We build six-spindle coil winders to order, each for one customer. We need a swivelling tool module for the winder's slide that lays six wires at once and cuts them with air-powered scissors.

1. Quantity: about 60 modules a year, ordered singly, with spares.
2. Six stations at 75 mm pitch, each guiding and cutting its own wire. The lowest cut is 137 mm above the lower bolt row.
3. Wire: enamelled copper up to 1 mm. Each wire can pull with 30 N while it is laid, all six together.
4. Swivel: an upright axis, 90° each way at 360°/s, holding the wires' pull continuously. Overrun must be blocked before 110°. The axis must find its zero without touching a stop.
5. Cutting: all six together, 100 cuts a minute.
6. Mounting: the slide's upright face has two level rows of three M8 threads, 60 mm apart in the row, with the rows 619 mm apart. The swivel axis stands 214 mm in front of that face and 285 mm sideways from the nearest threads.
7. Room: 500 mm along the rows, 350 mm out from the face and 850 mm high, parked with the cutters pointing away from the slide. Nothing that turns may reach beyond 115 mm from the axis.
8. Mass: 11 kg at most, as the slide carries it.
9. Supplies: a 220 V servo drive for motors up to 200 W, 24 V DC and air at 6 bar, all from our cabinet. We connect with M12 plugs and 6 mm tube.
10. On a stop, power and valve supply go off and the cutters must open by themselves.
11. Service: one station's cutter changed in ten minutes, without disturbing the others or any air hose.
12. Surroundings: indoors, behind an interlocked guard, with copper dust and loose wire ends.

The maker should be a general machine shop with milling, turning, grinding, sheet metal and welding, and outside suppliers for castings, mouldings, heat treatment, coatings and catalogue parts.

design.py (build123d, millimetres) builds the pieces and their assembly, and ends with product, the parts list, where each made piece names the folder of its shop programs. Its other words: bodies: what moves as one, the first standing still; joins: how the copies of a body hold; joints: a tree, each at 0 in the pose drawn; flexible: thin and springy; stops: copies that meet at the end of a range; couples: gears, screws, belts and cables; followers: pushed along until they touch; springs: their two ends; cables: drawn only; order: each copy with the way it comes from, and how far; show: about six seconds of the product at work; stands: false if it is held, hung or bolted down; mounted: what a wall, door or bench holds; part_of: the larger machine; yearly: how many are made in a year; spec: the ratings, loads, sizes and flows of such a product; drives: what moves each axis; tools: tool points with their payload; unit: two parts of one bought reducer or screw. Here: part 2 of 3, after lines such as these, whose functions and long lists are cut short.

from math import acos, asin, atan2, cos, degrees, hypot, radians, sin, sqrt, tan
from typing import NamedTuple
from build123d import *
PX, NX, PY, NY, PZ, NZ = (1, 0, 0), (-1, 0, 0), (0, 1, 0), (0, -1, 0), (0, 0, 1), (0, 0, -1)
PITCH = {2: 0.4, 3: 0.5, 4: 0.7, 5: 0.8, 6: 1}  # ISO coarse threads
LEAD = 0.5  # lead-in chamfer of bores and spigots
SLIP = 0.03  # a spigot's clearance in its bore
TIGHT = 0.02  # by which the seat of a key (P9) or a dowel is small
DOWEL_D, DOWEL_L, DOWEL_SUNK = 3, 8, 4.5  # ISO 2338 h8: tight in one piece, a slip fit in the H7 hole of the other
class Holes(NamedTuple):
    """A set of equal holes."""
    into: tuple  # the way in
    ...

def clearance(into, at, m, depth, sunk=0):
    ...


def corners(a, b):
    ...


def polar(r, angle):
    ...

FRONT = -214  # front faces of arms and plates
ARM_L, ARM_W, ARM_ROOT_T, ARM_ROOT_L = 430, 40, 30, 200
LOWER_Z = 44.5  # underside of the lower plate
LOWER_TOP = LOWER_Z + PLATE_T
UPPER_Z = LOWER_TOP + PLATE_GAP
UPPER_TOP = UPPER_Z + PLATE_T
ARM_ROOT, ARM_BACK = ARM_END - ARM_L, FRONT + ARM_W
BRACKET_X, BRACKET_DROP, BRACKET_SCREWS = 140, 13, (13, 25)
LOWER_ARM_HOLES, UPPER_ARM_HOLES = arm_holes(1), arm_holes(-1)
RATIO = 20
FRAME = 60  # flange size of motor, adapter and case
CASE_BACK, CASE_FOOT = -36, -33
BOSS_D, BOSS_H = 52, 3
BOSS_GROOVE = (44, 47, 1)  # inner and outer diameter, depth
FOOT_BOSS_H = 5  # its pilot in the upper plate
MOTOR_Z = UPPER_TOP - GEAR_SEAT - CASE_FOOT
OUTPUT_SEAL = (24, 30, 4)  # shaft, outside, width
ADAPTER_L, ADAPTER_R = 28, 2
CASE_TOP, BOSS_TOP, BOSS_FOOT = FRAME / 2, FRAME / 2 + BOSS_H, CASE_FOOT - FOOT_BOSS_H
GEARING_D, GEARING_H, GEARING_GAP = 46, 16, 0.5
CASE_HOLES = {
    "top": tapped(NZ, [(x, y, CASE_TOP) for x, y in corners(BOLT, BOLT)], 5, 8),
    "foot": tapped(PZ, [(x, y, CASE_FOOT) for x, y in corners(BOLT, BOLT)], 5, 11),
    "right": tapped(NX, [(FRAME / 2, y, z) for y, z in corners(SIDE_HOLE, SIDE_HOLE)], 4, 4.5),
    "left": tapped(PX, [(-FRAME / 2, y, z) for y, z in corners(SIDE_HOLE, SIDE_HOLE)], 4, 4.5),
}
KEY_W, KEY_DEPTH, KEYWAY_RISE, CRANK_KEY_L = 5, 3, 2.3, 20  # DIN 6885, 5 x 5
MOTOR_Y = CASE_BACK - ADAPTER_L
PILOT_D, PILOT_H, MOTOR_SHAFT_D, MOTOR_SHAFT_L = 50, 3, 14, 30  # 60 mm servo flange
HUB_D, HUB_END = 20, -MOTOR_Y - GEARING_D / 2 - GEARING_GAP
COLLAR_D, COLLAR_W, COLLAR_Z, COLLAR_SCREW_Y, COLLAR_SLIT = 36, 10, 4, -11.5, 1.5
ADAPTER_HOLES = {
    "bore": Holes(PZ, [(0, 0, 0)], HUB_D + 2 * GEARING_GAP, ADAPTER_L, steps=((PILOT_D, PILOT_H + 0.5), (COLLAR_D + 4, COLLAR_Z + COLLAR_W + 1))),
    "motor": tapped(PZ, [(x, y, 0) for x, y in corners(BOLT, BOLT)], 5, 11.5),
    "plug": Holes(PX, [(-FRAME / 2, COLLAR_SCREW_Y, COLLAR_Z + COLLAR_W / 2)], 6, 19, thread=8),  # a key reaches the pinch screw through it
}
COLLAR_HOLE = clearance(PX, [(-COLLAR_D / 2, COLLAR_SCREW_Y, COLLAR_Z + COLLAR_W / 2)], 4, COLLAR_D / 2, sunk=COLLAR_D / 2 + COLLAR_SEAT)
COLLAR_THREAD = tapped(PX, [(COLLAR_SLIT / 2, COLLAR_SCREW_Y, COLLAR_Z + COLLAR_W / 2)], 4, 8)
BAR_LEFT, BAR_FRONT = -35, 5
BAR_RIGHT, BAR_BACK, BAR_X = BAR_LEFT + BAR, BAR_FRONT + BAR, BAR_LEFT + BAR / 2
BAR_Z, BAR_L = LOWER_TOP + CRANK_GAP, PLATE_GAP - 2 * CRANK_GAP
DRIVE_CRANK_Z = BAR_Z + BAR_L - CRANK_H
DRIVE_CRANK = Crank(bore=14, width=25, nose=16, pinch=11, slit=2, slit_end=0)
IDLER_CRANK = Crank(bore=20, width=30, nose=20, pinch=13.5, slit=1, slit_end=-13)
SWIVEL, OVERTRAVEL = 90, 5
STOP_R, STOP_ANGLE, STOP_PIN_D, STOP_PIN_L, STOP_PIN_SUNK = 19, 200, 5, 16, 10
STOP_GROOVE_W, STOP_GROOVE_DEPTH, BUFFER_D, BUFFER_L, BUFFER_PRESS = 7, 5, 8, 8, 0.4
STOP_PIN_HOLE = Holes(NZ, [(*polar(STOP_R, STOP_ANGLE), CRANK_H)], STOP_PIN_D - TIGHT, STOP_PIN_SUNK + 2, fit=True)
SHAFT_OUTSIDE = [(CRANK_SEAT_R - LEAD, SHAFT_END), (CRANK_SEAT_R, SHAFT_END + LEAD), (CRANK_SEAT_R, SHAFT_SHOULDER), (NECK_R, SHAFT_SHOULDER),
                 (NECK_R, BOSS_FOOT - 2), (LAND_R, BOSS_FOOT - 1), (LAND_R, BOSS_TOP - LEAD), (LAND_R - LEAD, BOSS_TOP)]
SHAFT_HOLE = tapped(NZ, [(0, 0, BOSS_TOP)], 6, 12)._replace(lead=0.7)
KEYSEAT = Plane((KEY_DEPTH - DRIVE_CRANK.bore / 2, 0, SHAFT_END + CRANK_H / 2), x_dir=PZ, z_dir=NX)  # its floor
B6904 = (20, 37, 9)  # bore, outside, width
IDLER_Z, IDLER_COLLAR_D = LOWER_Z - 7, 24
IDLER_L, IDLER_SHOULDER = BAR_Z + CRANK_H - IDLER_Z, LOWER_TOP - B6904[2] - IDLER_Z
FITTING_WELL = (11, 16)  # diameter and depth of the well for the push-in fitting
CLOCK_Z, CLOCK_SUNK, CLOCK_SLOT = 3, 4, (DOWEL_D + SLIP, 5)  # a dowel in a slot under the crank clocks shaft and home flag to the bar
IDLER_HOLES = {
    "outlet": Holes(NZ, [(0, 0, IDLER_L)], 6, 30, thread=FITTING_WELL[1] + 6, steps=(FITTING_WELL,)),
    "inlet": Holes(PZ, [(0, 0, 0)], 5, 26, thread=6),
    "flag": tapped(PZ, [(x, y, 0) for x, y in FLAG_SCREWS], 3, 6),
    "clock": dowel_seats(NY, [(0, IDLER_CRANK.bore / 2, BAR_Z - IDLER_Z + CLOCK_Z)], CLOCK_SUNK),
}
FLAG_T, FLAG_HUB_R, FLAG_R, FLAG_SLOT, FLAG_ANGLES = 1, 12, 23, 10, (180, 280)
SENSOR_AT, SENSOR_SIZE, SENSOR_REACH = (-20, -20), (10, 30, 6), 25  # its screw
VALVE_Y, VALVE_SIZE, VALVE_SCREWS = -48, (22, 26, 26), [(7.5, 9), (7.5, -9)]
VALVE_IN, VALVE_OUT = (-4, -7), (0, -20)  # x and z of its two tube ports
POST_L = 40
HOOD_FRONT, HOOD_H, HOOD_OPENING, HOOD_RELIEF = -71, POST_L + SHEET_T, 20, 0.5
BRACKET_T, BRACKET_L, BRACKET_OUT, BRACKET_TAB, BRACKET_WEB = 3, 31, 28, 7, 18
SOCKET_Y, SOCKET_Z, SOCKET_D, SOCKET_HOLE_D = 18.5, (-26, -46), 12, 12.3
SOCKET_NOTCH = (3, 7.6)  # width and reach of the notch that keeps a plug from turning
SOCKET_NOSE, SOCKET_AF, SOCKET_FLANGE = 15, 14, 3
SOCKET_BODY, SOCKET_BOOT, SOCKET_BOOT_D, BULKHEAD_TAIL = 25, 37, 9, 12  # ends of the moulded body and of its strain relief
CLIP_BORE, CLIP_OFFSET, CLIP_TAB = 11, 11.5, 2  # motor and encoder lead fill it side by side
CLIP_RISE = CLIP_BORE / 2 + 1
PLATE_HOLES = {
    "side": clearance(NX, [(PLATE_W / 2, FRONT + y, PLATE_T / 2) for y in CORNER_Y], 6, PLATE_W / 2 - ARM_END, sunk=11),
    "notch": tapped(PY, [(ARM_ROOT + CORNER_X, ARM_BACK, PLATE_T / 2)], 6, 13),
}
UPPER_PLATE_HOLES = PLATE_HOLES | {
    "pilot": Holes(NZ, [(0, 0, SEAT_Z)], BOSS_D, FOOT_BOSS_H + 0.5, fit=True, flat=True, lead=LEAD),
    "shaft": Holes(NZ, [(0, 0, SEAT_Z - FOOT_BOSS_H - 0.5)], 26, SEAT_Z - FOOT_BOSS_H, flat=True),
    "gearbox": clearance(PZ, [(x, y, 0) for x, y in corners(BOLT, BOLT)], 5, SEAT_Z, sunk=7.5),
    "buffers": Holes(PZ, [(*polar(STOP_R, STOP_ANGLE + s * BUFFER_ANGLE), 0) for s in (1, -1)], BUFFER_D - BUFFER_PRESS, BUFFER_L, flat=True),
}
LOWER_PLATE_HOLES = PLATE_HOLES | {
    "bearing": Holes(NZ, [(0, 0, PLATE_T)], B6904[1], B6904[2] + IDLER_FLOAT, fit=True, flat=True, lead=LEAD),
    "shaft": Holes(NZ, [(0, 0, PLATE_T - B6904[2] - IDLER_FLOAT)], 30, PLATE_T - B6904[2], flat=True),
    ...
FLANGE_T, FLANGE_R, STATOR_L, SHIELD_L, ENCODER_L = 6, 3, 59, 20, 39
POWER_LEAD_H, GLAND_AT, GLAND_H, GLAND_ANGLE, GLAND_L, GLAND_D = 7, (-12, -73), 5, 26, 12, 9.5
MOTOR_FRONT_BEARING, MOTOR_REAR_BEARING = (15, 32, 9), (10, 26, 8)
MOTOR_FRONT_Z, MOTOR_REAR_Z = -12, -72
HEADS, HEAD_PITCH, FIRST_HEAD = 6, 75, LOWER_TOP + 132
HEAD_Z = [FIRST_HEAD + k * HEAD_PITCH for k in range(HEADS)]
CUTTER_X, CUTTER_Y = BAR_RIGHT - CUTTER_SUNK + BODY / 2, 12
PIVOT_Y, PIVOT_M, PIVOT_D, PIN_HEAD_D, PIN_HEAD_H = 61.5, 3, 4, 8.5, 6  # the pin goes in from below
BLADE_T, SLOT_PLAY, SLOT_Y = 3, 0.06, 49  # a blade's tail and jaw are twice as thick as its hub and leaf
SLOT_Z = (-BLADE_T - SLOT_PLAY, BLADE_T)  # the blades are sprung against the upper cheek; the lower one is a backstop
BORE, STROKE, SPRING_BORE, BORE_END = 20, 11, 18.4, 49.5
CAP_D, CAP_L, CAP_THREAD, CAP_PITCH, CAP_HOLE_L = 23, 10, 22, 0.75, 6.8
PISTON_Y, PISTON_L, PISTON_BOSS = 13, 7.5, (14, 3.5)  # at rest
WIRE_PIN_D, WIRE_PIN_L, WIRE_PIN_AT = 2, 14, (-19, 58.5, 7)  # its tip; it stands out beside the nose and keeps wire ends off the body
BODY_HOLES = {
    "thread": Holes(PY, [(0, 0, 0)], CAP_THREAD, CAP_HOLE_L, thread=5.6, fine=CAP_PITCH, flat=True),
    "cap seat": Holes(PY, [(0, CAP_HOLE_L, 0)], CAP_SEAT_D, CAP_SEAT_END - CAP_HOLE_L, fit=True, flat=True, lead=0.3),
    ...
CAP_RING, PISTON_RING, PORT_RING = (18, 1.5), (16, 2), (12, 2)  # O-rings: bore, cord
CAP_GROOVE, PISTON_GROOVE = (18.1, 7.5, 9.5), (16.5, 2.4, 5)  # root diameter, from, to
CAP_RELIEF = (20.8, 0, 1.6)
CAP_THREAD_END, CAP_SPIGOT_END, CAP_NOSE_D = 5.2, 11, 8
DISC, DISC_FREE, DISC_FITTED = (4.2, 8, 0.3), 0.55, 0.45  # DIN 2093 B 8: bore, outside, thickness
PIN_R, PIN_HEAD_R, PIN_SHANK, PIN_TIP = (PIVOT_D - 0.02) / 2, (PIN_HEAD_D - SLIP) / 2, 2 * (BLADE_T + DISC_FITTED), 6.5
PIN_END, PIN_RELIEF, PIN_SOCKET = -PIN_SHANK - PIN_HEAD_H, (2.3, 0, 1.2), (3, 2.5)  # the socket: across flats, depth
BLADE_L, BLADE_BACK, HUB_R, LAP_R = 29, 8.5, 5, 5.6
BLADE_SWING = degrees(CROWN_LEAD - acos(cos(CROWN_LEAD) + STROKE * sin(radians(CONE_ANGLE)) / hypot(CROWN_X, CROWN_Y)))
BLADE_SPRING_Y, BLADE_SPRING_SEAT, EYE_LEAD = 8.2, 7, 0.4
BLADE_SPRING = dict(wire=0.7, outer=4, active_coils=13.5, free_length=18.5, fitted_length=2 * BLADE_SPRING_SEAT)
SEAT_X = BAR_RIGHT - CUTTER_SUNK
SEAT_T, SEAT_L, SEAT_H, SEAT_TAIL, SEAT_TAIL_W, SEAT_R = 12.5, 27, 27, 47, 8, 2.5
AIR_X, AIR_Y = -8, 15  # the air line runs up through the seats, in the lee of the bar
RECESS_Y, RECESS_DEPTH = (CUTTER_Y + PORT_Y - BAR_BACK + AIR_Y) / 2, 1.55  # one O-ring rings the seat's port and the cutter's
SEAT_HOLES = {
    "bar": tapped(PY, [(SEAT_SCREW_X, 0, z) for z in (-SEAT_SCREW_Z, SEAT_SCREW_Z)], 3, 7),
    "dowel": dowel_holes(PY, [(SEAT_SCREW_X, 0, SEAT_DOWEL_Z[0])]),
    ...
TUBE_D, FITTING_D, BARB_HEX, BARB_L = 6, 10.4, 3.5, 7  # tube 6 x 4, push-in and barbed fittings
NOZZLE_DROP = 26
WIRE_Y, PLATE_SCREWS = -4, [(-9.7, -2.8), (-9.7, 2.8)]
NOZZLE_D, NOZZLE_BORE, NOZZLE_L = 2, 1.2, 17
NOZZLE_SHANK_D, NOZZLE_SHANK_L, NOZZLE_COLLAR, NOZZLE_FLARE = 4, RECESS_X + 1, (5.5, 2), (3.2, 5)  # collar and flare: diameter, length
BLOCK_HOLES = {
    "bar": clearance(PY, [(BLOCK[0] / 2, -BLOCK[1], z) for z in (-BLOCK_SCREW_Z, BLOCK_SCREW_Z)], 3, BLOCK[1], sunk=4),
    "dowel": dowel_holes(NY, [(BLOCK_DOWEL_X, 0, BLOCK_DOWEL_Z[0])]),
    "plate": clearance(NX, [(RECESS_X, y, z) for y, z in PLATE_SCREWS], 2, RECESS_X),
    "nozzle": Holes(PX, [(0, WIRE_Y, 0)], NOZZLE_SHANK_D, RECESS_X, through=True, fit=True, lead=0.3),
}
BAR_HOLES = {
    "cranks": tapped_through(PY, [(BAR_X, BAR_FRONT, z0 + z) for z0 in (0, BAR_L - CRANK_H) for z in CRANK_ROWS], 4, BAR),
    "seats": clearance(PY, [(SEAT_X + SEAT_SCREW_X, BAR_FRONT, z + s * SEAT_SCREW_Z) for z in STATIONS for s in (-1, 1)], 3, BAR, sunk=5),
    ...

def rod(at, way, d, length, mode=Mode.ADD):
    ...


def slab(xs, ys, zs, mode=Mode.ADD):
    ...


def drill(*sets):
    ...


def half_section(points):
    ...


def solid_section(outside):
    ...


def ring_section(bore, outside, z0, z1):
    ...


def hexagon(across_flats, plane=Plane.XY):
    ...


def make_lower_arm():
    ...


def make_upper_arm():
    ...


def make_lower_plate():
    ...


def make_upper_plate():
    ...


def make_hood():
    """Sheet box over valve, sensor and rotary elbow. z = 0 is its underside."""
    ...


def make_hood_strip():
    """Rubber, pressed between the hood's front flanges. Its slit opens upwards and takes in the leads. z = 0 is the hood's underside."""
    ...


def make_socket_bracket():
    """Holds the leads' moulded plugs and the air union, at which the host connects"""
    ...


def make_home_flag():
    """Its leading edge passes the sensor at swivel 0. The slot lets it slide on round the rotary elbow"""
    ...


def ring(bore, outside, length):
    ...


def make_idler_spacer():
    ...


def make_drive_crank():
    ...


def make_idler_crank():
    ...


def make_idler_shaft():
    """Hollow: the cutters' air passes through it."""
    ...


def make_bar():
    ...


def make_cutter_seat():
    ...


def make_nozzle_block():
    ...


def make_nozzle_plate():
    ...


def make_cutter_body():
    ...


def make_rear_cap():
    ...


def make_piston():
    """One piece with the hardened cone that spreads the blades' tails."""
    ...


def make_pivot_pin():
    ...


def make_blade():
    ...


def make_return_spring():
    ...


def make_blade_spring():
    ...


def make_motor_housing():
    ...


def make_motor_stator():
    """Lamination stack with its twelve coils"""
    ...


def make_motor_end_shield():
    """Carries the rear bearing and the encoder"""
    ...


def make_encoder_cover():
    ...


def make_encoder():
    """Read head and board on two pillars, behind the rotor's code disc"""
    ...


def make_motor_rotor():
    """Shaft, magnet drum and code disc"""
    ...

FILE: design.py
# ---- Bought: the reducer. Its gears and bearings are its maker's, and are not drawn
def make_gear_case():
    half = FRAME / 2
    with BuildPart() as part:
        slab((-half, half), (CASE_BACK, half), (-half, half))
        slab((-half, half), (-half, half), (CASE_FOOT, 0))
        rod((0, 0, CASE_TOP), PZ, BOSS_D, BOSS_H)
        rod((0, 0, CASE_FOOT), NZ, BOSS_D - SLIP, FOOT_BOSS_H)
        chamfer(part.edges().group_by(Axis.Z)[0], LEAD)
        revolve(ring_section(*BOSS_GROOVE[:2], BOSS_TOP - BOSS_GROOVE[2], BOSS_TOP), Axis.Z, mode=Mode.SUBTRACT)
        Cylinder(GEARING_D / 2 + GEARING_GAP, GEARING_H + 2 * GEARING_GAP, mode=Mode.SUBTRACT)
        rod((0, CASE_BACK, 0), PY, HUB_D + 2 * GEARING_GAP, -CASE_BACK, Mode.SUBTRACT)
        drill(*[Holes(way, [(0, 0, z)], OUTPUT_SEAL[0] + 2 * GEARING_GAP, abs(z), steps=(OUTPUT_SEAL[1:],)) for way, z in ((NZ, BOSS_TOP), (PZ, BOSS_FOOT))],
              *CASE_HOLES.values())
    return part.part


def make_input_adapter():
    with BuildPart() as part:
        with BuildSketch():
            RectangleRounded(FRAME, FRAME, ADAPTER_R)
        extrude(amount=ADAPTER_L)
        drill(*ADAPTER_HOLES.values())
    return part.part


def make_output_shaft():
    with BuildPart() as part:
        revolve(solid_section(SHAFT_OUTSIDE), Axis.Z)
        Cylinder(GEARING_D / 2, GEARING_H)
        with BuildSketch(KEYSEAT):
            SlotOverall(CRANK_KEY_L, KEY_W - TIGHT)
        extrude(amount=KEY_W, mode=Mode.SUBTRACT)
        drill(SHAFT_HOLE)
    return part.part


def make_input_hub():
    """Its slit collar is clamped on the motor shaft"""
    with BuildPart() as part:
        rod((0, 0, COLLAR_Z), PZ, COLLAR_D, COLLAR_W)
        rod((0, 0, COLLAR_Z), PZ, HUB_D, HUB_END - COLLAR_Z)
        drill(Holes(PZ, [(0, 0, COLLAR_Z)], MOTOR_SHAFT_D, MOTOR_SHAFT_L - COLLAR_Z + 1, lead=LEAD), COLLAR_HOLE, COLLAR_THREAD)
        slab((-COLLAR_SLIT / 2, COLLAR_SLIT / 2), (-COLLAR_D, 0), (COLLAR_Z, MOTOR_SHAFT_L), Mode.SUBTRACT)
    return part.part


# ---- Bought: bearings, seals, springs
def race(size, outer):
    bore, outside, width = size
    parting = bore + 0.32 * (outside - bore)
    with BuildPart() as part:
        revolve(ring_section(parting + 0.5, outside, 0, width) if outer else ring_section(bore, parting, 0, width), Axis.Z)
        chamfer(part.edges().filter_by(GeomType.CIRCLE).group_by(Edge.radius.fget)[-1 if outer else 0], 0.3)
    return part.part


def lip_seal(shaft, outside, width):
    """z = 0 is its closed, outer face. The lip is drawn free, 0.8 smaller than its shaft."""
    r, rim = shaft / 2, outside / 2
    with BuildPart() as part:
        revolve(half_section([(r + 0.3, 0), (rim, 0), (rim, width), (rim - 0.9, width), (rim - 0.9, 1), (r + 1.1, 1), (r + 1.1, width - 0.5),
                              (r + 0.3, width - 0.5), (r - 0.4, width - 1.3)]), Axis.Z)
    return part.part


def o_ring(bore, cord):
    with BuildPart() as part:
        Torus((bore + cord) / 2, cord / 2)
    return part.part


def key(length):
    with BuildPart() as part:
        with BuildSketch():
            SlotOverall(length, KEY_W)
        extrude(amount=KEY_W)
    return part.part


def make_disc_spring():
    """At its free height, so that it reaches into what it presses on. z = 0 is its inner rim."""
    bore, outside, thickness = DISC
    with BuildPart() as part:
        revolve(half_section([(bore / 2, 0), (outside / 2, DISC_FREE - thickness), (outside / 2, DISC_FREE), (bore / 2, thickness)]), Axis.Z)
    return part.part


# ---- Bought: fasteners
def cap_screw(m, length):
    """ISO 4762"""
    head, socket = {2: (3.8, 1.5), 3: (5.5, 2.5), 4: (7, 3), 5: (8.5, 4), 6: (10, 5)}[m]
    with BuildPart() as part:
        revolve(solid_section([(0.38 * m, -length), (m / 2, 0.12 * m - length), (m / 2, 0), (head / 2, 0), (head / 2, 0.9 * m), (0.45 * head, m)]), Axis.Z)
        extrude(hexagon(socket, Plane.XY.offset(m)), -0.55 * m, mode=Mode.SUBTRACT)
    return part.part


def button_screw(m, length):
    """ISO 7380"""
    head, high, socket = 1.9 * m, 0.55 * m, {4: 2.5, 5: 3}[m]
    with BuildPart() as part:
        revolve(solid_section([(0.38 * m, -length), (m / 2, 0.12 * m - length), (m / 2, 0), (head / 2, 0), (head / 2, 0.15 * high),
                               (0.45 * head, 0.4 * high), (0.2 * head, high)]), Axis.Z)
        extrude(hexagon(socket, Plane.XY.offset(high)), -0.6 * high, mode=Mode.SUBTRACT)
    return part.part


def set_screw(m, length):
    """ISO 4026"""
    with BuildPart() as part:
        revolve(solid_section([(0.38 * m, -length), (m / 2, 0.12 * m - length), (m / 2, 0)]), Axis.Z)
        extrude(hexagon(m / 2), -0.4 * m, mode=Mode.SUBTRACT)
    return part.part


def pin(d, length):
    with BuildPart() as part:
        rod((0, 0, 0), PZ, d, length)
        chamfer(part.edges().filter_by(GeomType.CIRCLE), min(LEAD, d / 10))
    return part.part


def make_hood_post():
    """Hexagon standoff M5, male at z = 0."""
    with BuildPart() as part:
        extrude(hexagon(8), POST_L)
        rod((0, 0, 0), NZ, 5, 8)
        rod((0, 0, POST_L), NZ, 5, 10, Mode.SUBTRACT)
    return part.part


def make_cable_clip():
    with BuildPart() as part:
        slab((-5, 5), (-5, CLIP_OFFSET), (0, CLIP_TAB))
        rod((-5, CLIP_OFFSET, CLIP_RISE), PX, 2 * CLIP_RISE - 0.2, 10)
        rod((-5, CLIP_OFFSET, CLIP_RISE), PX, CLIP_BORE, 10, Mode.SUBTRACT)
        drill(clearance(PZ, [(0, 0, 0)], 4, CLIP_TAB))
    return part.part


# ---- Bought: air, wire guides, electrics. A fitting's thread points to -z
def make_air_barb():
    with BuildPart() as part:
        rod((0, 0, 0), NZ, 5, 4)
        extrude(hexagon(8), BARB_HEX)
        revolve(solid_section([(2, BARB_HEX), (2, BARB_HEX + 3), (2.5, BARB_HEX + 3), (1.7, BARB_HEX + BARB_L)]), Axis.Z)
        rod((0, 0, -4), PZ, 2.5, 4 + BARB_HEX + BARB_L, Mode.SUBTRACT)
    return part.part


def make_shaft_fitting():
    with BuildPart() as part:
        rod((0, 0, 0), NZ, 6, 4)
        rod((0, 0, 0), PZ, FITTING_D, FITTING_WELL[1] - 1)
        drill(Holes(NZ, [(0, 0, FITTING_WELL[1] - 1)], 3.5, FITTING_WELL[1] + 3, steps=((TUBE_D, 12),)))
    return part.part


ELBOW_Z, ELBOW_OUT = IDLER_Z - LOWER_Z - VALVE_OUT[1], 19


def make_rotary_stem():
    with BuildPart() as part:
        rod((0, 0, 0), NZ, 5, 4)
        extrude(hexagon(8), 4)
        rod((0, 0, 4), PZ, 5.95, 6)
        rod((0, 0, -4), PZ, 3, 14, Mode.SUBTRACT)
    return part.part


def make_rotary_elbow():
    with BuildPart() as part:
        rod((0, 0, 4.2), PZ, 11, ELBOW_Z + 2)
        rod((0, 0, ELBOW_Z), PX, FITTING_D, ELBOW_OUT)
        drill(Holes(PZ, [(0, 0, 4.2)], 4, ELBOW_Z - 2, steps=((6, 6),)), Holes(NX, [(ELBOW_OUT, 0, ELBOW_Z)], 3.5, ELBOW_OUT, steps=((TUBE_D, 12),)))
    return part.part


def make_valve():
    """Hangs under z = 0, with its inlet to -y and its outlet to +y."""
    w, length, h = VALVE_SIZE
    inlet, outlet = (VALVE_IN[0], -length / 2 - 4, VALVE_IN[1]), (VALVE_OUT[0], length / 2 + 4, VALVE_OUT[1])
    with BuildPart() as part:
        slab((-w / 2, w / 2), (-length / 2, length / 2), (-h, 0))
        rod(inlet, PY, FITTING_D, 4)
        rod(outlet, NY, FITTING_D, 4)
        slab((-w / 2, 3), (-9, 9), (-h - 11, -h))  # the coil
        rod((w / 2, 0, -h / 2), PX, 7, 3)  # the exhaust's silencer
        drill(Holes(PY, [inlet], 4, length / 2 + 5, steps=((TUBE_D, 12),)), Holes(NY, [outlet], 4, length / 2 + 5, steps=((TUBE_D, 12),)),
              Holes(NZ, [((VALVE_IN[0] + VALVE_OUT[0]) / 2, 0, -3)], 7, h - 5), clearance(NZ, [(x, y, 0) for x, y in VALVE_SCREWS], 3, h))
    return part.part


def make_home_sensor():
    """Origin: its screw, in its mounting face."""
    w, length, h = SENSOR_SIZE
    with BuildPart() as part:
        slab((-w / 2, w / 2), (SENSOR_REACH - length, SENSOR_REACH), (-h, 0))
        drill(clearance(NZ, [(0, 0, 0)], 3, h))
    return part.part


def make_cable_plug():
    """M12 x 1 plug, moulded on to its lead. Its flange bears on z = 0, and the host plugs in from +z."""
    with BuildPart() as part:
        extrude(hexagon(SOCKET_AF), -SOCKET_FLANGE)
        revolve(solid_section([(SOCKET_BOOT_D / 2, -SOCKET_BOOT), (SOCKET_D / 2, -SOCKET_BODY), (SOCKET_AF / 2 - 0.2, -SOCKET_BODY),
                               (SOCKET_AF / 2 - 0.2, 0), (SOCKET_D / 2, 0), (SOCKET_D / 2, SOCKET_NOSE)]), Axis.Z)
        slab((0, SOCKET_NOTCH[1] - 0.3), (0.15 - SOCKET_NOTCH[0] / 2, SOCKET_NOTCH[0] / 2 - 0.15), (-SOCKET_FLANGE, BRACKET_T - 0.5))  # the nib that lies in the notch
        rod((0, 0, SOCKET_NOSE), NZ, 9, 8, Mode.SUBTRACT)
        slab((3.6, 5), (-0.7, 0.7), (SOCKET_NOSE - 8, SOCKET_NOSE))  # its key
        for x, y in corners(1.8, 1.8):
            rod((x, y, SOCKET_NOSE - 8), PZ, 1, 6)
    return part.part


def make_air_bulkhead():
    with BuildPart() as part:
        extrude(hexagon(SOCKET_AF), -SOCKET_FLANGE)
        rod((0, 0, -BULKHEAD_TAIL), PZ, SOCKET_D, BULKHEAD_TAIL + SOCKET_NOSE)
        rod((0, 0, -BULKHEAD_TAIL), PZ, TUBE_D, BULKHEAD_TAIL + SOCKET_NOSE, Mode.SUBTRACT)
    return part.part


def make_socket_nut():
    with BuildPart() as part:
        extrude(hexagon(SOCKET_AF), SOCKET_FLANGE)
        rod((0, 0, 0), PZ, SOCKET_D, SOCKET_FLANGE, Mode.SUBTRACT)
    return part.part


def make_nozzle():
    """z = 0 is the back of its collar. One polished bore runs from the flared mouth to the tip."""
    shank, collar, bore = (NOZZLE_SHANK_D - 0.02) / 2, NOZZLE_COLLAR[0] / 2, NOZZLE_BORE / 2
    mouth, throat = (NOZZLE_FLARE[0] / 2, -NOZZLE_SHANK_L), (bore, NOZZLE_FLARE[1] - NOZZLE_SHANK_L)
    with BuildPart() as part:
        with BuildSketch(Plane.XZ):
            with BuildLine():
                Polyline(mouth, (shank - 0.2, -NOZZLE_SHANK_L), (shank, 0.2 - NOZZLE_SHANK_L), (shank, 0), (collar, 0), (collar, NOZZLE_COLLAR[1]),
                         (NOZZLE_D / 2, NOZZLE_COLLAR[1]), (NOZZLE_D / 2, NOZZLE_L), (bore + 0.2, NOZZLE_L), (bore, NOZZLE_L - 0.4), throat)
                TangentArc(throat, mouth, tangent=(0, -1))
            make_face()
        revolve(axis=Axis.Z)
    return part.part


# ---- Where things stand
def aim(at, way, x_dir=None):
    """Puts a piece's origin at a point and its +z along a direction."""
    return Location(Plane(at, x_dir=x_dir, z_dir=way))


def screws(place, holes, lift=0):
    """Seats of the screws that go into a set of holes: in the counterbores, or on something lift thick over the mouths."""
    into = Vector(holes.into)
    sunk = holes.steps[0][1] if holes.steps else -lift
    return [place * aim(Vector(at) + into * sunk, -into) for at in holes.at]


def dowels(place, holes, sunk=DOWEL_SUNK):
    return [place * aim(Vector(at) + Vector(holes.into) * sunk, -Vector(holes.into)) for at in holes.at]


def in_each(places, holes, lift=0):
    return [seat for place in places for seat in screws(place, holes, lift)]


ALONG_Y = Rot(-90, 0, 0)
LOWER_ARM, UPPER_ARM = Pos(ARM_ROOT, FRONT, LOWER_Z), Pos(ARM_ROOT, FRONT, UPPER_TOP)
LOWER_PLATE, UPPER_PLATE = Pos(0, 0, LOWER_Z), Pos(0, 0, UPPER_Z)
GEARBOX, INPUT = Pos(0, 0, MOTOR_Z), Pos(0, MOTOR_Y, MOTOR_Z) * ALONG_Y
AT_IDLER_CRANK, AT_DRIVE_CRANK, AT_BAR = Pos(0, 0, BAR_Z), Pos(0, 0, DRIVE_CRANK_Z), Pos(0, 0, BAR_Z)
CUTTERS = [Pos(CUTTER_X, CUTTER_Y, z) for z in HEAD_Z]
SEATS = [Pos(SEAT_X, BAR_BACK, z) for z in HEAD_Z]
BLOCKS = [Pos(BAR_LEFT, BAR_FRONT, z - NOZZLE_DROP) for z in HEAD_Z]
BRACKET_AT = [(ARM_ROOT + BRACKET_X, ARM_BACK, z - BRACKET_DROP) for z in (UPPER_TOP, LOWER_Z + ARM_ROOT_T)]
SOCKETS = [aim((x + BRACKET_T, y + SOCKET_Y, z + dz), NX, PZ) for x, y, z in BRACKET_AT for dz in SOCKET_Z]  # power, encoder, air, signal
CLIPS = ([UPPER_ARM * aim(at, PY, PX) for at in UPPER_ARM_HOLES["clips"].at] + [LOWER_ARM * aim(at, NZ, NX) for at in LOWER_ARM_HOLES["clips"].at]
         + [LOWER_PLATE * aim(at, NZ, NY) for at in LOWER_PLATE_HOLES["clips"].at])
AIR_PORTS = [seat * aim((AIR_X, AIR_Y, way[2] * SEAT_H / 2), way, PX) for seat in SEATS for way in (NZ, PZ)]  # from the lowest up; the last is plugged
ROTARY = aim((0, 0, IDLER_Z), NZ, NY)

if __name__ == "__main__":
    body, cap, piston, blade, pivot_pin, disc = make_cutter_body(), make_rear_cap(), make_piston(), make_blade(), make_pivot_pin(), make_disc_spring()
    seat, block, nozzle_plate, bracket = make_cutter_seat(), make_nozzle_block(), make_nozzle_plate(), make_socket_bracket()
    return_spring, blade_spring, barb, cable_plug, dowel = make_return_spring(), make_blade_spring(), make_air_barb(), make_cable_plug(), pin(DOWEL_D, DOWEL_L)
    m2x10, m3x6, m3x12, m3x16, m3x35 = cap_screw(2, 10), cap_screw(3, 6), cap_screw(3, 12), cap_screw(3, 16), cap_screw(3, 35)
    m4x20, m4x25, m5x16, m5x20, m6x20, m6x35 = cap_screw(4, 20), cap_screw(4, 25), cap_screw(5, 16), cap_screw(5, 20), cap_screw(6, 20), cap_screw(6, 35)
    m4x8, m5x8, post, clip, nut, nozzle = button_screw(4, 8), button_screw(5, 8), make_hood_post(), make_cable_clip(), make_socket_nut(), make_nozzle()
    cranks = [(AT_IDLER_CRANK, IDLER_CRANK), (AT_DRIVE_CRANK, DRIVE_CRANK)]
    assembly = Compound(children=[
        LOWER_ARM * make_lower_arm(),  # Lower arm-1
        UPPER_ARM * make_upper_arm(),  # Upper arm-1
        LOWER_PLATE * make_lower_plate(),  # Lower plate-1
        UPPER_PLATE * make_upper_plate(),  # Upper plate-1
        *[at * m6x20 for at in in_each([LOWER_PLATE, UPPER_PLATE], PLATE_HOLES["side"])],  # Plate screw
        *[at * m6x35 for at in screws(LOWER_ARM, LOWER_ARM_HOLES["corner"]) + screws(UPPER_ARM, UPPER_ARM_HOLES["corner"])],  # Corner screw
        *[UPPER_PLATE * Pos(at) * pin(BUFFER_D, BUFFER_L) for at in UPPER_PLATE_HOLES["buffers"].at],  # Buffer

        GEARBOX * make_gear_case(),  # Gear case-1
        GEARBOX * make_output_shaft(),  # Output shaft-1
        GEARBOX * Location(KEYSEAT) * key(CRANK_KEY_L),  # Crank key-1
        *[GEARBOX * at * lip_seal(*OUTPUT_SEAL) for at in (aim((0, 0, BOSS_TOP), NZ), Pos(0, 0, BOSS_FOOT))],  # Output seal
        *[at * m5x20 for at in screws(UPPER_PLATE, UPPER_PLATE_HOLES["gearbox"])],  # Gearbox screw
        INPUT * make_input_adapter(),  # Input adapter-1
        INPUT * make_input_hub(),  # Input hub-1
        screws(INPUT, COLLAR_HOLE)[0] * cap_screw(4, 12),  # Collar screw-1
        screws(INPUT, ADAPTER_HOLES["plug"])[0] * set_screw(6, 6),  # Plug screw-1

        INPUT * make_motor_housing(),  # Motor housing-1
        INPUT * make_motor_stator(),  # Motor stator-1
        INPUT * make_motor_rotor(),  # Motor rotor-1
        INPUT * Pos(0, 0, MOTOR_FRONT_Z) * ring(*MOTOR_FRONT_BEARING),  # Motor front bearing-1
        INPUT * Pos(0, 0, MOTOR_REAR_Z) * ring(*MOTOR_REAR_BEARING),  # Motor rear bearing-1
        INPUT * make_motor_end_shield(),  # Motor end shield-1
        INPUT * make_encoder(),  # Encoder-1
        INPUT * make_encoder_cover(),  # Encoder cover-1
        *[at * m5x16 for at in screws(INPUT, ADAPTER_HOLES["motor"], FLANGE_T)],  # Motor screw

        Pos(0, 0, IDLER_Z) * make_idler_shaft(),  # Idler shaft-1
        Pos(0, 0, LOWER_TOP - B6904[2]) * race(B6904, False),  # Idler bearing inner-1
        Pos(0, 0, LOWER_TOP - B6904[2]) * race(B6904, True),  # Idler bearing outer-1
        Pos(0, 0, LOWER_TOP) * make_idler_spacer(),  # Idler spacer-1
        dowels(Pos(0, 0, IDLER_Z), IDLER_HOLES["clock"], CLOCK_SUNK)[0] * dowel,  # Clocking dowel-1
        AT_IDLER_CRANK * make_idler_crank(),  # Idler crank-1
        AT_DRIVE_CRANK * make_drive_crank(),  # Drive crank-1
        AT_DRIVE_CRANK * Pos(STOP_PIN_HOLE.at[0]) * Pos(0, 0, -STOP_PIN_SUNK) * pin(STOP_PIN_D, STOP_PIN_L),  # Stop pin-1
        *[at * m4x20 for place, crank in cranks for at in screws(place, crank.holes["pinch"])],  # Pinch screw
        AT_BAR * make_bar(),  # Bar-1
        *[at * m4x25 for place, crank in cranks for at in screws(place, crank.holes["bar"])],  # Bar screw

        *[at * seat for at in SEATS],  # Cutter seat
        *[at * m3x16 for at in screws(AT_BAR, BAR_HOLES["seats"])],  # Seat screw
        *[at * dowel for at in dowels(AT_BAR, BAR_HOLES["seat dowels"])],  # Seat dowel
        *[at * aim((-RECESS_DEPTH / 2, RECESS_Y, 0), PX) * o_ring(*PORT_RING) for at in SEATS],  # Port O-ring
        *[at * m3x16 for at in in_each(SEATS, SEAT_HOLES["cutter"])],  # Cutter screw
        *[at * body for at in CUTTERS],  # Cutter body
        *[at * ALONG_Y * cap for at in CUTTERS],  # Rear cap
        *[at * Pos(0, sum(CAP_GROOVE[1:]) / 2, 0) * ALONG_Y * o_ring(*CAP_RING) for at in CUTTERS],  # Cap O-ring
        *[at * Pos(0, PISTON_Y, 0) * ALONG_Y * piston for at in CUTTERS],  # Piston
        *[at * Pos(0, PISTON_Y + sum(PISTON_GROOVE[1:]) / 2, 0) * ALONG_Y * o_ring(*PISTON_RING) for at in CUTTERS],  # Piston O-ring
        *[at * Pos(0, PISTON_Y + PISTON_L, 0) * ALONG_Y * return_spring for at in CUTTERS],  # Return spring
        *[at * Pos(0, PIVOT_Y, 0) * Rot(0, turn, 0) * blade for at in CUTTERS for turn in (0, 180)],  # Blade
        *[at * aim((-BLADE_SPRING["fitted_length"] / 2, PIVOT_Y + BLADE_SPRING_Y, 0), PX) * blade_spring for at in CUTTERS],  # Blade spring
        *[at * Pos(0, PIVOT_Y, SLOT_Z[1]) * pivot_pin for at in CUTTERS],  # Pivot pin
        *[at * aim((0, PIVOT_Y, -BLADE_T - DISC_FITTED), way) * disc for at in CUTTERS for way in (NZ, PZ)],  # Disc spring
        *[at * aim(WIRE_PIN_AT, PX) * pin(WIRE_PIN_D + 0.04, WIRE_PIN_L) for at in CUTTERS],  # Wire pin

        *[at * block for at in BLOCKS],  # Nozzle block
        *[at * m3x16 for at in in_each(BLOCKS, BLOCK_HOLES["bar"])],  # Block screw
        *[at * nozzle_plate for at in BLOCKS],  # Nozzle plate
        *[at * m2x10 for at in in_each(BLOCKS, BLOCK_HOLES["plate"])],  # Nozzle screw
        *[at * aim((0, WIRE_Y, 0), NX) * nozzle for at in BLOCKS],  # Nozzle
        *[at * dowel for at in dowels(AT_BAR, BAR_HOLES["nozzle dowels"])],  # Block dowel

        *[at * barb for at in AIR_PORTS[:-1]],  # Air barb
        AIR_PORTS[-1] * set_screw(5, 5),  # Air plug-1
        Pos(0, 0, IDLER_Z + IDLER_L - FITTING_WELL[1]) * make_shaft_fitting(),  # Shaft fitting-1
        ROTARY * make_rotary_stem(),  # Rotary stem-1
        ROTARY * make_rotary_elbow(),  # Rotary elbow-1
        Pos(0, VALVE_Y, LOWER_Z) * make_valve(),  # Valve-1
        *[at * m3x35 for at in screws(LOWER_PLATE, LOWER_PLATE_HOLES["valve"], VALVE_SIZE[2])],  # Valve screw
        Pos(0, 0, IDLER_Z - FLAG_T) * make_home_flag(),  # Home flag-1
        *[at * m3x6 for at in screws(Pos(0, 0, IDLER_Z), IDLER_HOLES["flag"], FLAG_T)],  # Flag screw
        Pos(*SENSOR_AT, LOWER_Z) * make_home_sensor(),  # Home sensor-1
        screws(LOWER_PLATE, LOWER_PLATE_HOLES["sensor"], SENSOR_SIZE[2])[0] * m3x12,  # Sensor screw-1
        *[at * post for at in screws(LOWER_PLATE, LOWER_PLATE_HOLES["posts"])],  # Hood post
        Pos(0, 0, LOWER_Z - HOOD_H) * make_hood(),  # Hood-1
        Pos(0, 0, LOWER_Z - HOOD_H) * make_hood_strip(),  # Hood strip-1
        *[at * m5x8 for at in screws(LOWER_PLATE, LOWER_PLATE_HOLES["posts"], HOOD_H)],  # Hood screw
        *[Pos(at) * bracket for at in BRACKET_AT],  # Socket bracket
        *[at * m4x8 for at in screws(UPPER_ARM, UPPER_ARM_HOLES["bracket"], BRACKET_T) + screws(LOWER_ARM, LOWER_ARM_HOLES["bracket"], BRACKET_T)],  # Bracket screw
        SOCKETS[0] * cable_plug,  # Power socket-1
        SOCKETS[1] * cable_plug,  # Encoder socket-1
        SOCKETS[2] * make_air_bulkhead(),  # Air bulkhead-1
        SOCKETS[3] * cable_plug,  # Signal socket-1
        *[at * Pos(0, 0, BRACKET_T) * nut for at in SOCKETS],  # Socket nut
        *[at * clip for at in CLIPS],  # Cable clip
        *[at * Pos(0, 0, CLIP_TAB) * m4x8 for at in CLIPS],  # Clip screw
    ])


# ---- The product
def copies(name, first, last=None):
    """Copies first to last of a piece, or the first so many."""
    return [f"{name}-{n}" for n in (range(first, last + 1) if last else range(1, first + 1))]


def pair(name, head):
    return copies(name, 2 * head - 1, 2 * head)


def put(names, way, travel):
    return {"put": [names] if isinstance(names, str) else names, "from": way, "travel": travel}


def made(name, material, finish, **more):
    return {name: {"folder": name.lower().replace(" ", "_"), "material": material, "finish": finish, **more}}


def thread(male, d, pitch, z0, z1):
    return {"male": male, "d": d, "pitch": pitch, "from": [0, 0, z0], "to": [0, 0, z1]}


def tapped_holes(*sets):
    return [{"male": False, "d": holes.d, "pitch": holes.pitch, "from": at, "to": tuple(Vector(at) + Vector(holes.into) * holes.thread)}
            for holes in sets for at in holes.at]


def point(place, *at):
    return tuple((place * Pos(*at)).position)


def cable(d, finish, on, *points):
    """points: a place, or a place and the cable's direction there."""
    return {"d": d, "finish": finish, "through": [[on, *p] if len(p) == 2 else [on, p] for p in points]}


def in_clip(n, across, up, way):
    """Both ends of a cable's place in clip n, off the middle of its loop."""
    ends = [point(CLIPS[n], x, CLIP_OFFSET + across, CLIP_RISE + up) for x in (-5, 5)]
    return [(at, way) for at in sorted(ends, key=lambda at: Vector(at).dot(Vector(way)))]


def in_lower_clips(across, up):
    return [end for n, way in ((4, NY), (5, NY), (3, NX), (2, NX)) for end in in_clip(n, across, up, way)]


def at_socket(n, across=0, tail=SOCKET_BOOT):
    return point(SOCKETS[n], 0, across, -tail), NX


ALU, GREY, STEEL = "aluminium 6061-T6", "#8b8b82 anodised aluminium", "#8b8b82 steel"
MOTOR = "AC servo motor 200 W 220 V 1.3 A, 0.637 N m, 3000 rpm, 60 mm flange, 17-bit absolute encoder, IP65"
REDUCER = (f"right-angle servo reducer, size 60, bevel and planetary, {RATIO}:1, 25 N m rated and 50 peak, backlash under 6 arcmin, "
           "14 mm keyed shaft, for a 60 mm motor flange, IP65")
PLUG = "M12 cable plug with bulkhead thread, moulded on to its lead with a strain relief, IP67"
ROTARY_FITTING = "rotary push-in elbow M5 for 6 mm tube, with ball bearing"
IDLER_BEARING = "ball bearing 6904-2RS, 20 x 37 x 9"
MOTOR_RATED, MOTOR_PEAK, EFFICIENCY, AIR_BAR = 0.637, 1.91, 0.9, 6
PISTON_FORCE = round(AIR_BAR / 10 * 3.1416 * BORE**2 / 4)
# Newtons, for the thickest wire, 1 mm copper. After springs and friction the edges give 280 at the throat and 200 at the tip.
# Six wires that pull together, 52 mm off the axis, ask 9.4 N m of the swivel's rated 11.5
WIRE_SHEAR, WIRE_PULL = 160, 30
WIRE_AT = 25  # from the pivot: the middle of the open mouth
HEAD_NUMBERS = range(1, HEADS + 1)
MOTOR_PARTS = ["Motor housing-1", "Motor stator-1", "Motor rotor-1", "Motor front bearing-1", "Motor rear bearing-1", "Motor end shield-1", "Encoder-1", "Encoder cover-1"]
REDUCER_PARTS = ["Gear case-1", "Input adapter-1", "Output shaft-1", "Input hub-1", "Collar screw-1", *copies("Output seal", 2)]
MOTOR_TOP = MOTOR_Z + FRAME / 2
GLAND_WAY = (*polar(1, GLAND_ANGLE), 0)

GLAND_MOUTH = (GLAND_AT[0] + GLAND_L * GLAND_WAY[0], MOTOR_Y + GLAND_AT[1] + GLAND_L * GLAND_WAY[1], MOTOR_TOP + GLAND_H)
VALVE_HALF = VALVE_SIZE[1] / 2 + 4
SOCKET_THREAD = [thread(True, SOCKET_D, 1, 0, SOCKET_NOSE)]


def cutter_steps(n):
    """One cutter, built on the bench."""
    first, second = pair("Blade", n)
    return [
        {"group": f"blades {n}", "steps": [{"put": [first]}, put(f"Blade spring-{n}", NX, 15), put(second, NX, 20)]},
        {"group": f"pivot {n}", "steps": [{"put": [f"Pivot pin-{n}"]}, *[put(disc, PZ, 16) for disc in pair("Disc spring", n)]]},
        {"group": f"piston {n}", "steps": [{"put": [f"Piston-{n}"]}, put(f"Piston O-ring-{n}", NY, 8)]},
        {"group": f"cap {n}", "steps": [{"put": [f"Rear cap-{n}"]}, put(f"Cap O-ring-{n}", PY, 8)]},
        {"group": f"cutter {n}", "steps": [
            {"put": [f"Cutter body-{n}"]}, put(f"Wire pin-{n}", NX, 10), put(f"@blades {n}", PY, 40), put(f"@pivot {n}", NZ, 25),
            put(f"Return spring-{n}", NY, 55), put(f"@piston {n}", NY, 45), put(f"@cap {n}", NY, 16)]},
        put(f"@cutter {n}", PX, 30),
    ]


def seat_steps(n):
    """From the lowest up: each seat is pushed into the tube of the one below, and then on to its dowels."""
    below, above = pair("Air barb", n)
    return [
        {"group": f"seat {n}", "steps": [{"put": [f"Cutter seat-{n}"]}, put(below, NZ, 8), put(above if n < HEADS else "Air plug-1", PZ, 8)]},
        put(f"@seat {n}", PY, 15),
    ]


def nozzle_steps(n):
    return [
        {"group": f"nozzle {n}", "steps": [
            {"put": [f"Nozzle block-{n}"]}, put(f"Nozzle-{n}", NX, 12), put(f"Nozzle plate-{n}", NX, 20), put(pair("Nozzle screw", n), PX, 15)]},
        put(f"@nozzle {n}", NY, 20),
    ]


product = {
    "name": "Six-head swivelling air-scissor module",
    "yearly": 60,
    "part_of": "six-spindle coil winder",
    "stands": False,
    "mounted": ["Lower arm-1", "Upper arm-1"],
    "pieces": {
        **made("Lower arm", ALU, GREY), **made("Upper arm", ALU, GREY), **made("Lower plate", ALU, GREY), **made("Upper plate", ALU, GREY),
        **made("Drive crank", "steel C45", STEEL), **made("Idler crank", "steel C45", STEEL), **made("Bar", "steel C45", STEEL),
        **made("Idler shaft", "stainless steel 303", STEEL), **made("Idler spacer", "stainless steel 303", STEEL),
        **made("Cutter seat", ALU, GREY), **made("Nozzle block", ALU, GREY), **made("Nozzle plate", "stainless steel 303", STEEL),
        **made("Cutter body", "aluminium 7075-T6", GREY, threads=tapped_holes(BODY_HOLES["thread"], BODY_HOLES["pivot"])),
        **made("Rear cap", ALU, GREY, threads=[thread(True, CAP_THREAD, CAP_PITCH, CAP_RELIEF[2], CAP_THREAD_END)]),
        **made("Piston", "steel C45", "blackened steel"),
        **made("Pivot pin", "tool steel O1", "blackened steel", threads=[thread(True, PIVOT_M, PITCH[PIVOT_M], PIN_RELIEF[2], PIN_TIP)]),
        **made("Blade", "tool steel O1", "#6f6f6a steel"),
        **made("Return spring", "spring steel", "steel"), **made("Blade spring", "spring steel", "steel"),
        **made("Hood strip", "rubber NBR", "#77776f rubber"),
        **made("Hood", "mild steel S235", "#8b8b82 paint"), **made("Home flag", "steel DC01", "zinc steel"), **made("Socket bracket", "mild steel S235", "#8b8b82 paint"),

        "Motor housing": {"bought": MOTOR, "material": "aluminium", "finish": GREY, "grams": 250},
        "Motor stator": {"bought": MOTOR, "material": "steel", "finish": "copper", "grams": 410},
        "Motor rotor": {"bought": MOTOR, "material": "steel", "finish": "steel", "grams": 255},
        "Motor front bearing": {"bought": MOTOR, "material": "steel", "finish": "steel", "grams": 30},
        "Motor rear bearing": {"bought": MOTOR, "material": "steel", "finish": "steel", "grams": 20},
        "Motor end shield": {"bought": MOTOR, "material": "aluminium", "finish": "aluminium", "grams": 65},
        "Encoder": {"bought": MOTOR, "material": "FR4", "finish": "green plastic", "grams": 25},
        "Encoder cover": {"bought": MOTOR, "material": "aluminium", "finish": GREY, "grams": 125},
        "Gear case": {"bought": REDUCER, "material": "aluminium", "finish": GREY, "grams": 580, "threads": tapped_holes(*CASE_HOLES.values())},
        "Input adapter": {"bought": REDUCER, "material": "aluminium", "finish": GREY, "grams": 190, "threads": tapped_holes(ADAPTER_HOLES["motor"], ADAPTER_HOLES["plug"])},
        "Output shaft": {"bought": REDUCER, "material": "steel", "finish": STEEL, "grams": 430},
        "Input hub": {"bought": REDUCER, "material": "steel", "finish": "steel", "grams": 95, "threads": tapped_holes(COLLAR_THREAD)},
        "Collar screw": {"bought": REDUCER, "material": "steel", "finish": "blackened steel", "grams": 2, "threads": [thread(True, 4, PITCH[4], 0, -12)]},
        "Output seal": {"bought": REDUCER, "material": "rubber NBR", "finish": "#77776f rubber", "grams": 2},
        "Idler bearing inner": {"bought": IDLER_BEARING, "material": "steel", "finish": "steel", "grams": 12},
        "Idler bearing outer": {"bought": IDLER_BEARING, "material": "steel", "finish": "steel", "grams": 25},
        "Crank key": {"bought": "parallel key DIN 6885 A 5 x 5 x 20", "material": "steel", "finish": "steel", "grams": 4},
        "Stop pin": {"bought": "hardened dowel pin ISO 8734 5 m6 x 16", "material": "steel", "finish": "steel", "grams": 2.4},
        "Buffer": {"bought": "urethane bumper 8 x 8, 90 Shore A", "material": "TPU", "finish": "orange rubber", "grams": 0.5},
        "Cap O-ring": {"bought": "ORING 18x1.5"}, "Piston O-ring": {"bought": "ORING 16x2"}, "Port O-ring": {"bought": "ORING 12x2"},
        "Disc spring": {"bought": "disc spring DIN 2093 B 8, 8 x 4.2 x 0.3, free height 0.55", "material": "spring steel", "finish": "blackened steel", "grams": 0.09, "flexible": True},
        "Wire pin": {"bought": "coiled spring pin ISO 8750 2 x 14", "material": "spring steel", "finish": STEEL, "grams": 0.3},
        **{name: {"bought": f"ISO2338 {DOWEL_D}x{DOWEL_L}"} for name in ("Seat dowel", "Block dowel", "Clocking dowel")},
        "Nozzle": {"bought": "carbide wire-guide nozzle with collar and flared mouth, shank 4, tip 2, bore 1.2", "material": "steel", "finish": STEEL, "grams": 1.3},
        "Air barb": {"bought": "barb fitting M5 with gasket, for 6 x 4 polyurethane tube, 10 bar", "material": "brass", "finish": STEEL, "grams": 2, "threads": [thread(True, 5, 0.8, 0, -4)]},
        "Shaft fitting": {"bought": "push-in socket-head connector M6 with gasket, for 6 mm tube", "material": "brass", "finish": STEEL, "grams": 5, "threads": [thread(True, 6, 1, 0, -4)]},
        "Rotary stem": {"bought": ROTARY_FITTING, "material": "brass", "finish": "nickel", "grams": 3, "threads": [thread(True, 5, 0.8, 0, -4)]},
        "Rotary elbow": {"bought": ROTARY_FITTING, "material": "PBT", "finish": "grey plastic", "grams": 7},
        "Valve": {"bought": "3/2 solenoid valve, pilot-operated, normally closed, 24 V DC 1 W, 7 bar, 250 L/min, push-in 6 mm, with silencer", "material": "aluminium", "finish": "grey plastic", "grams": 55},
        "Home sensor": {"bought": "flat inductive proximity sensor 24 V DC 10 mA, PNP, 3 mm range", "material": "PBT", "finish": "yellow plastic", "grams": 10},
        "Power socket": {"bought": f"{PLUG}, S-coded, 3 + PE, 630 V 12 A", "material": "PA6", "finish": "black plastic", "grams": 20, "threads": SOCKET_THREAD},
        "Encoder socket": {"bought": f"{PLUG}, A-coded, 8 poles, shielded, 30 V 2 A", "material": "PA6", "finish": "black plastic", "grams": 20, "threads": SOCKET_THREAD},
        "Signal socket": {"bought": f"{PLUG}, A-coded, 5 poles, two leads, 60 V 4 A", "material": "PA6", "finish": "black plastic", "grams": 20, "threads": SOCKET_THREAD},
        "Air bulkhead": {"bought": "push-in bulkhead union M12 x 1 for 6 mm tube", "material": "brass", "finish": "nickel", "grams": 14, "threads": SOCKET_THREAD},
        "Socket nut": {"bought": "panel nut M12 x 1, 14 across flats", "material": "brass", "finish": "nickel", "grams": 1.5, "threads": [thread(False, SOCKET_D, 1, 0, SOCKET_FLANGE)]},
        "Cable clip": {"bought": f"nylon P-clip {CLIP_BORE} mm", "material": "PA6", "finish": "grey plastic", "grams": 1},
        "Hood post": {"bought": "hexagon standoff M5 x 40, male and female", "material": "steel", "finish": "zinc steel", "grams": 17,
                      "threads": [thread(True, 5, 0.8, 0, -8), thread(False, 5, 0.8, POST_L, POST_L - 10)]},
        **{name: {"bought": size, "finish": "#77776f steel"} for name, size in {
            "Plate screw": "ISO4762 M6x20", "Corner screw": "ISO4762 M6x35", "Gearbox screw": "ISO4762 M5x20", "Motor screw": "ISO4762 M5x16",
            "Pinch screw": "ISO4762 M4x20", "Bar screw": "ISO4762 M4x25", "Plug screw": "ISO4026 M6x6", "Air plug": "ISO4026 M5x5", "Seat screw": "ISO4762 M3x16",
            "Cutter screw": "ISO4762 M3x16", "Block screw": "ISO4762 M3x16", "Nozzle screw": "ISO4762 M2x10", "Valve screw": "ISO4762 M3x35",
            "Flag screw": "ISO4762 M3x6", "Sensor screw": "ISO4762 M3x12", "Hood screw": "ISO7380 M5x8", "Bracket screw": "ISO7380 M4x8",
            "Clip screw": "ISO7380 M4x8"}.items()},
    },
    "bodies": {
        "frame": ["Lower arm-1", "Upper arm-1"],
        "rotor": ["Motor rotor-1", "Input hub-1", "Collar screw-1"],
        "bar": ["Bar-1", "Output shaft-1", "Crank key-1", "Drive crank-1", "Stop pin-1", "Idler crank-1", "Idler shaft-1", "Idler bearing inner-1",
                "Idler spacer-1", "Clocking dowel-1", "Home flag-1", "Shaft fitting-1", "Rotary stem-1", "Air plug-1", *copies("Air barb", 2 * HEADS - 1),
                *copies("Flag screw", 2), *copies("Pinch screw", 4), *copies("Bar screw", 4),
                *[copy for name in ("Cutter seat", "Port O-ring", "Cutter body", "Rear cap", "Cap O-ring", "Return spring", "Blade spring",
                                    "Pivot pin", "Wire pin", "Nozzle block", "Nozzle plate", "Nozzle") for copy in copies(name, HEADS)],
                *[copy for name in ("Seat screw", "Seat dowel", "Cutter screw", "Disc spring", "Block screw", "Block dowel", "Nozzle screw")
                  for copy in copies(name, 2 * HEADS)]],
        **{f"piston {n}": [f"Piston-{n}", f"Piston O-ring-{n}"] for n in HEAD_NUMBERS},
        **{f"blade {n}": [f"Blade-{n}"] for n in range(1, 2 * HEADS + 1)},
    },
    "joins": [
        *[[copy, "Upper plate-1", "press"] for copy in copies("Buffer", 2)],
        ["Input hub-1", "Motor rotor-1", "clamp"], ["Crank key-1", "Output shaft-1", "press"],
        ["Drive crank-1", "Output shaft-1", "clamp"], ["Idler crank-1", "Idler shaft-1", "clamp"], ["Stop pin-1", "Drive crank-1", "press"],
        ["Idler bearing inner-1", "Idler shaft-1", "press"], ["Clocking dowel-1", "Idler shaft-1", "press"],
        *[[copy, "Bar-1", "press"] for name in ("Seat dowel", "Block dowel") for copy in copies(name, 2 * HEADS)],
        *[[f"Wire pin-{n}", f"Cutter body-{n}", "press"] for n in HEAD_NUMBERS],
        ["Hood strip-1", "Hood-1", "press"],
    ],
    "joints": [
        {"name": "swivel", "type": "hinge", "on": "frame", "moves": "bar", "at": [0, 0, MOTOR_Z], "axis": PZ, "range": [-SWIVEL, SWIVEL]},
        {"name": "rotor", "type": "hinge", "on": "frame", "moves": "rotor", "at": [0, MOTOR_Y, MOTOR_Z], "axis": PY},
        *[{"name": f"cut {n}", "type": "slide", "on": "bar", "moves": f"piston {n}", "at": point(CUTTERS[n - 1], 0, PISTON_Y, 0), "axis": PY, "range": [0, STROKE]}
          for n in HEAD_NUMBERS],
        *[{"name": f"blade {n + 1}", "type": "hinge", "on": "bar", "moves": f"blade {n + 1}", "at": point(CUTTERS[n // 2], 0, PIVOT_Y, 0),
           "axis": (PZ, NZ)[n % 2], "range": [0, round(BLADE_SWING + 0.1, 1)]} for n in range(2 * HEADS)],
    ],
    "stops": [{"joint": f"cut {n}", "at": at, "between": [f"Piston-{n}", f"{other}-{n}"]} for n in HEAD_NUMBERS for at, other in ((0, "Rear cap"), (STROKE, "Cutter body"))],
    "couples": [{"follows": "rotor", "drive": "swivel", "ratio": RATIO, "between": ["Input hub-1", "Output shaft-1"], "unit": True}],
    "followers": [{"joint": f"blade {n + 1}", "between": [f"Blade-{n + 1}", f"Piston-{n // 2 + 1}"], "toward": -1} for n in range(2 * HEADS)],
    "springs": [spring for n, at in enumerate(CUTTERS, 1) for spring in (
        {"copy": f"Return spring-{n}", "from": [f"piston {n}", point(at, 0, PISTON_Y + PISTON_L, 0)], "to": ["bar", point(at, 0, BORE_END, 0)]},
        {"copy": f"Blade spring-{n}", "from": [f"blade {2 * n}", point(at, -BLADE_SPRING["fitted_length"] / 2, PIVOT_Y + BLADE_SPRING_Y, 0)],
         "to": [f"blade {2 * n - 1}", point(at, BLADE_SPRING["fitted_length"] / 2, PIVOT_Y + BLADE_SPRING_Y, 0)]})],
    "drives": [
        {"joint": "swivel", "by": ["Motor stator-1", "Motor rotor-1"], "rated": round(MOTOR_RATED * RATIO * EFFICIENCY, 1),
         "peak": round(MOTOR_PEAK * RATIO * EFFICIENCY, 1), "speed": 360, "brake": False},
        # The six single-acting cylinders share one valve and always move together
        *[{"joint": f"cut {n}", "by": [f"Cutter body-{n}", f"Piston-{n}"], "rated": PISTON_FORCE, "peak": PISTON_FORCE, "speed": 100, "brake": False} for n in HEAD_NUMBERS],
    ],
    "tools": [{"on": "Cutter body-1", "at": point(CUTTERS[0], 0, PIVOT_Y + BLADE_L, 0), "payload_kg": 0.5}],
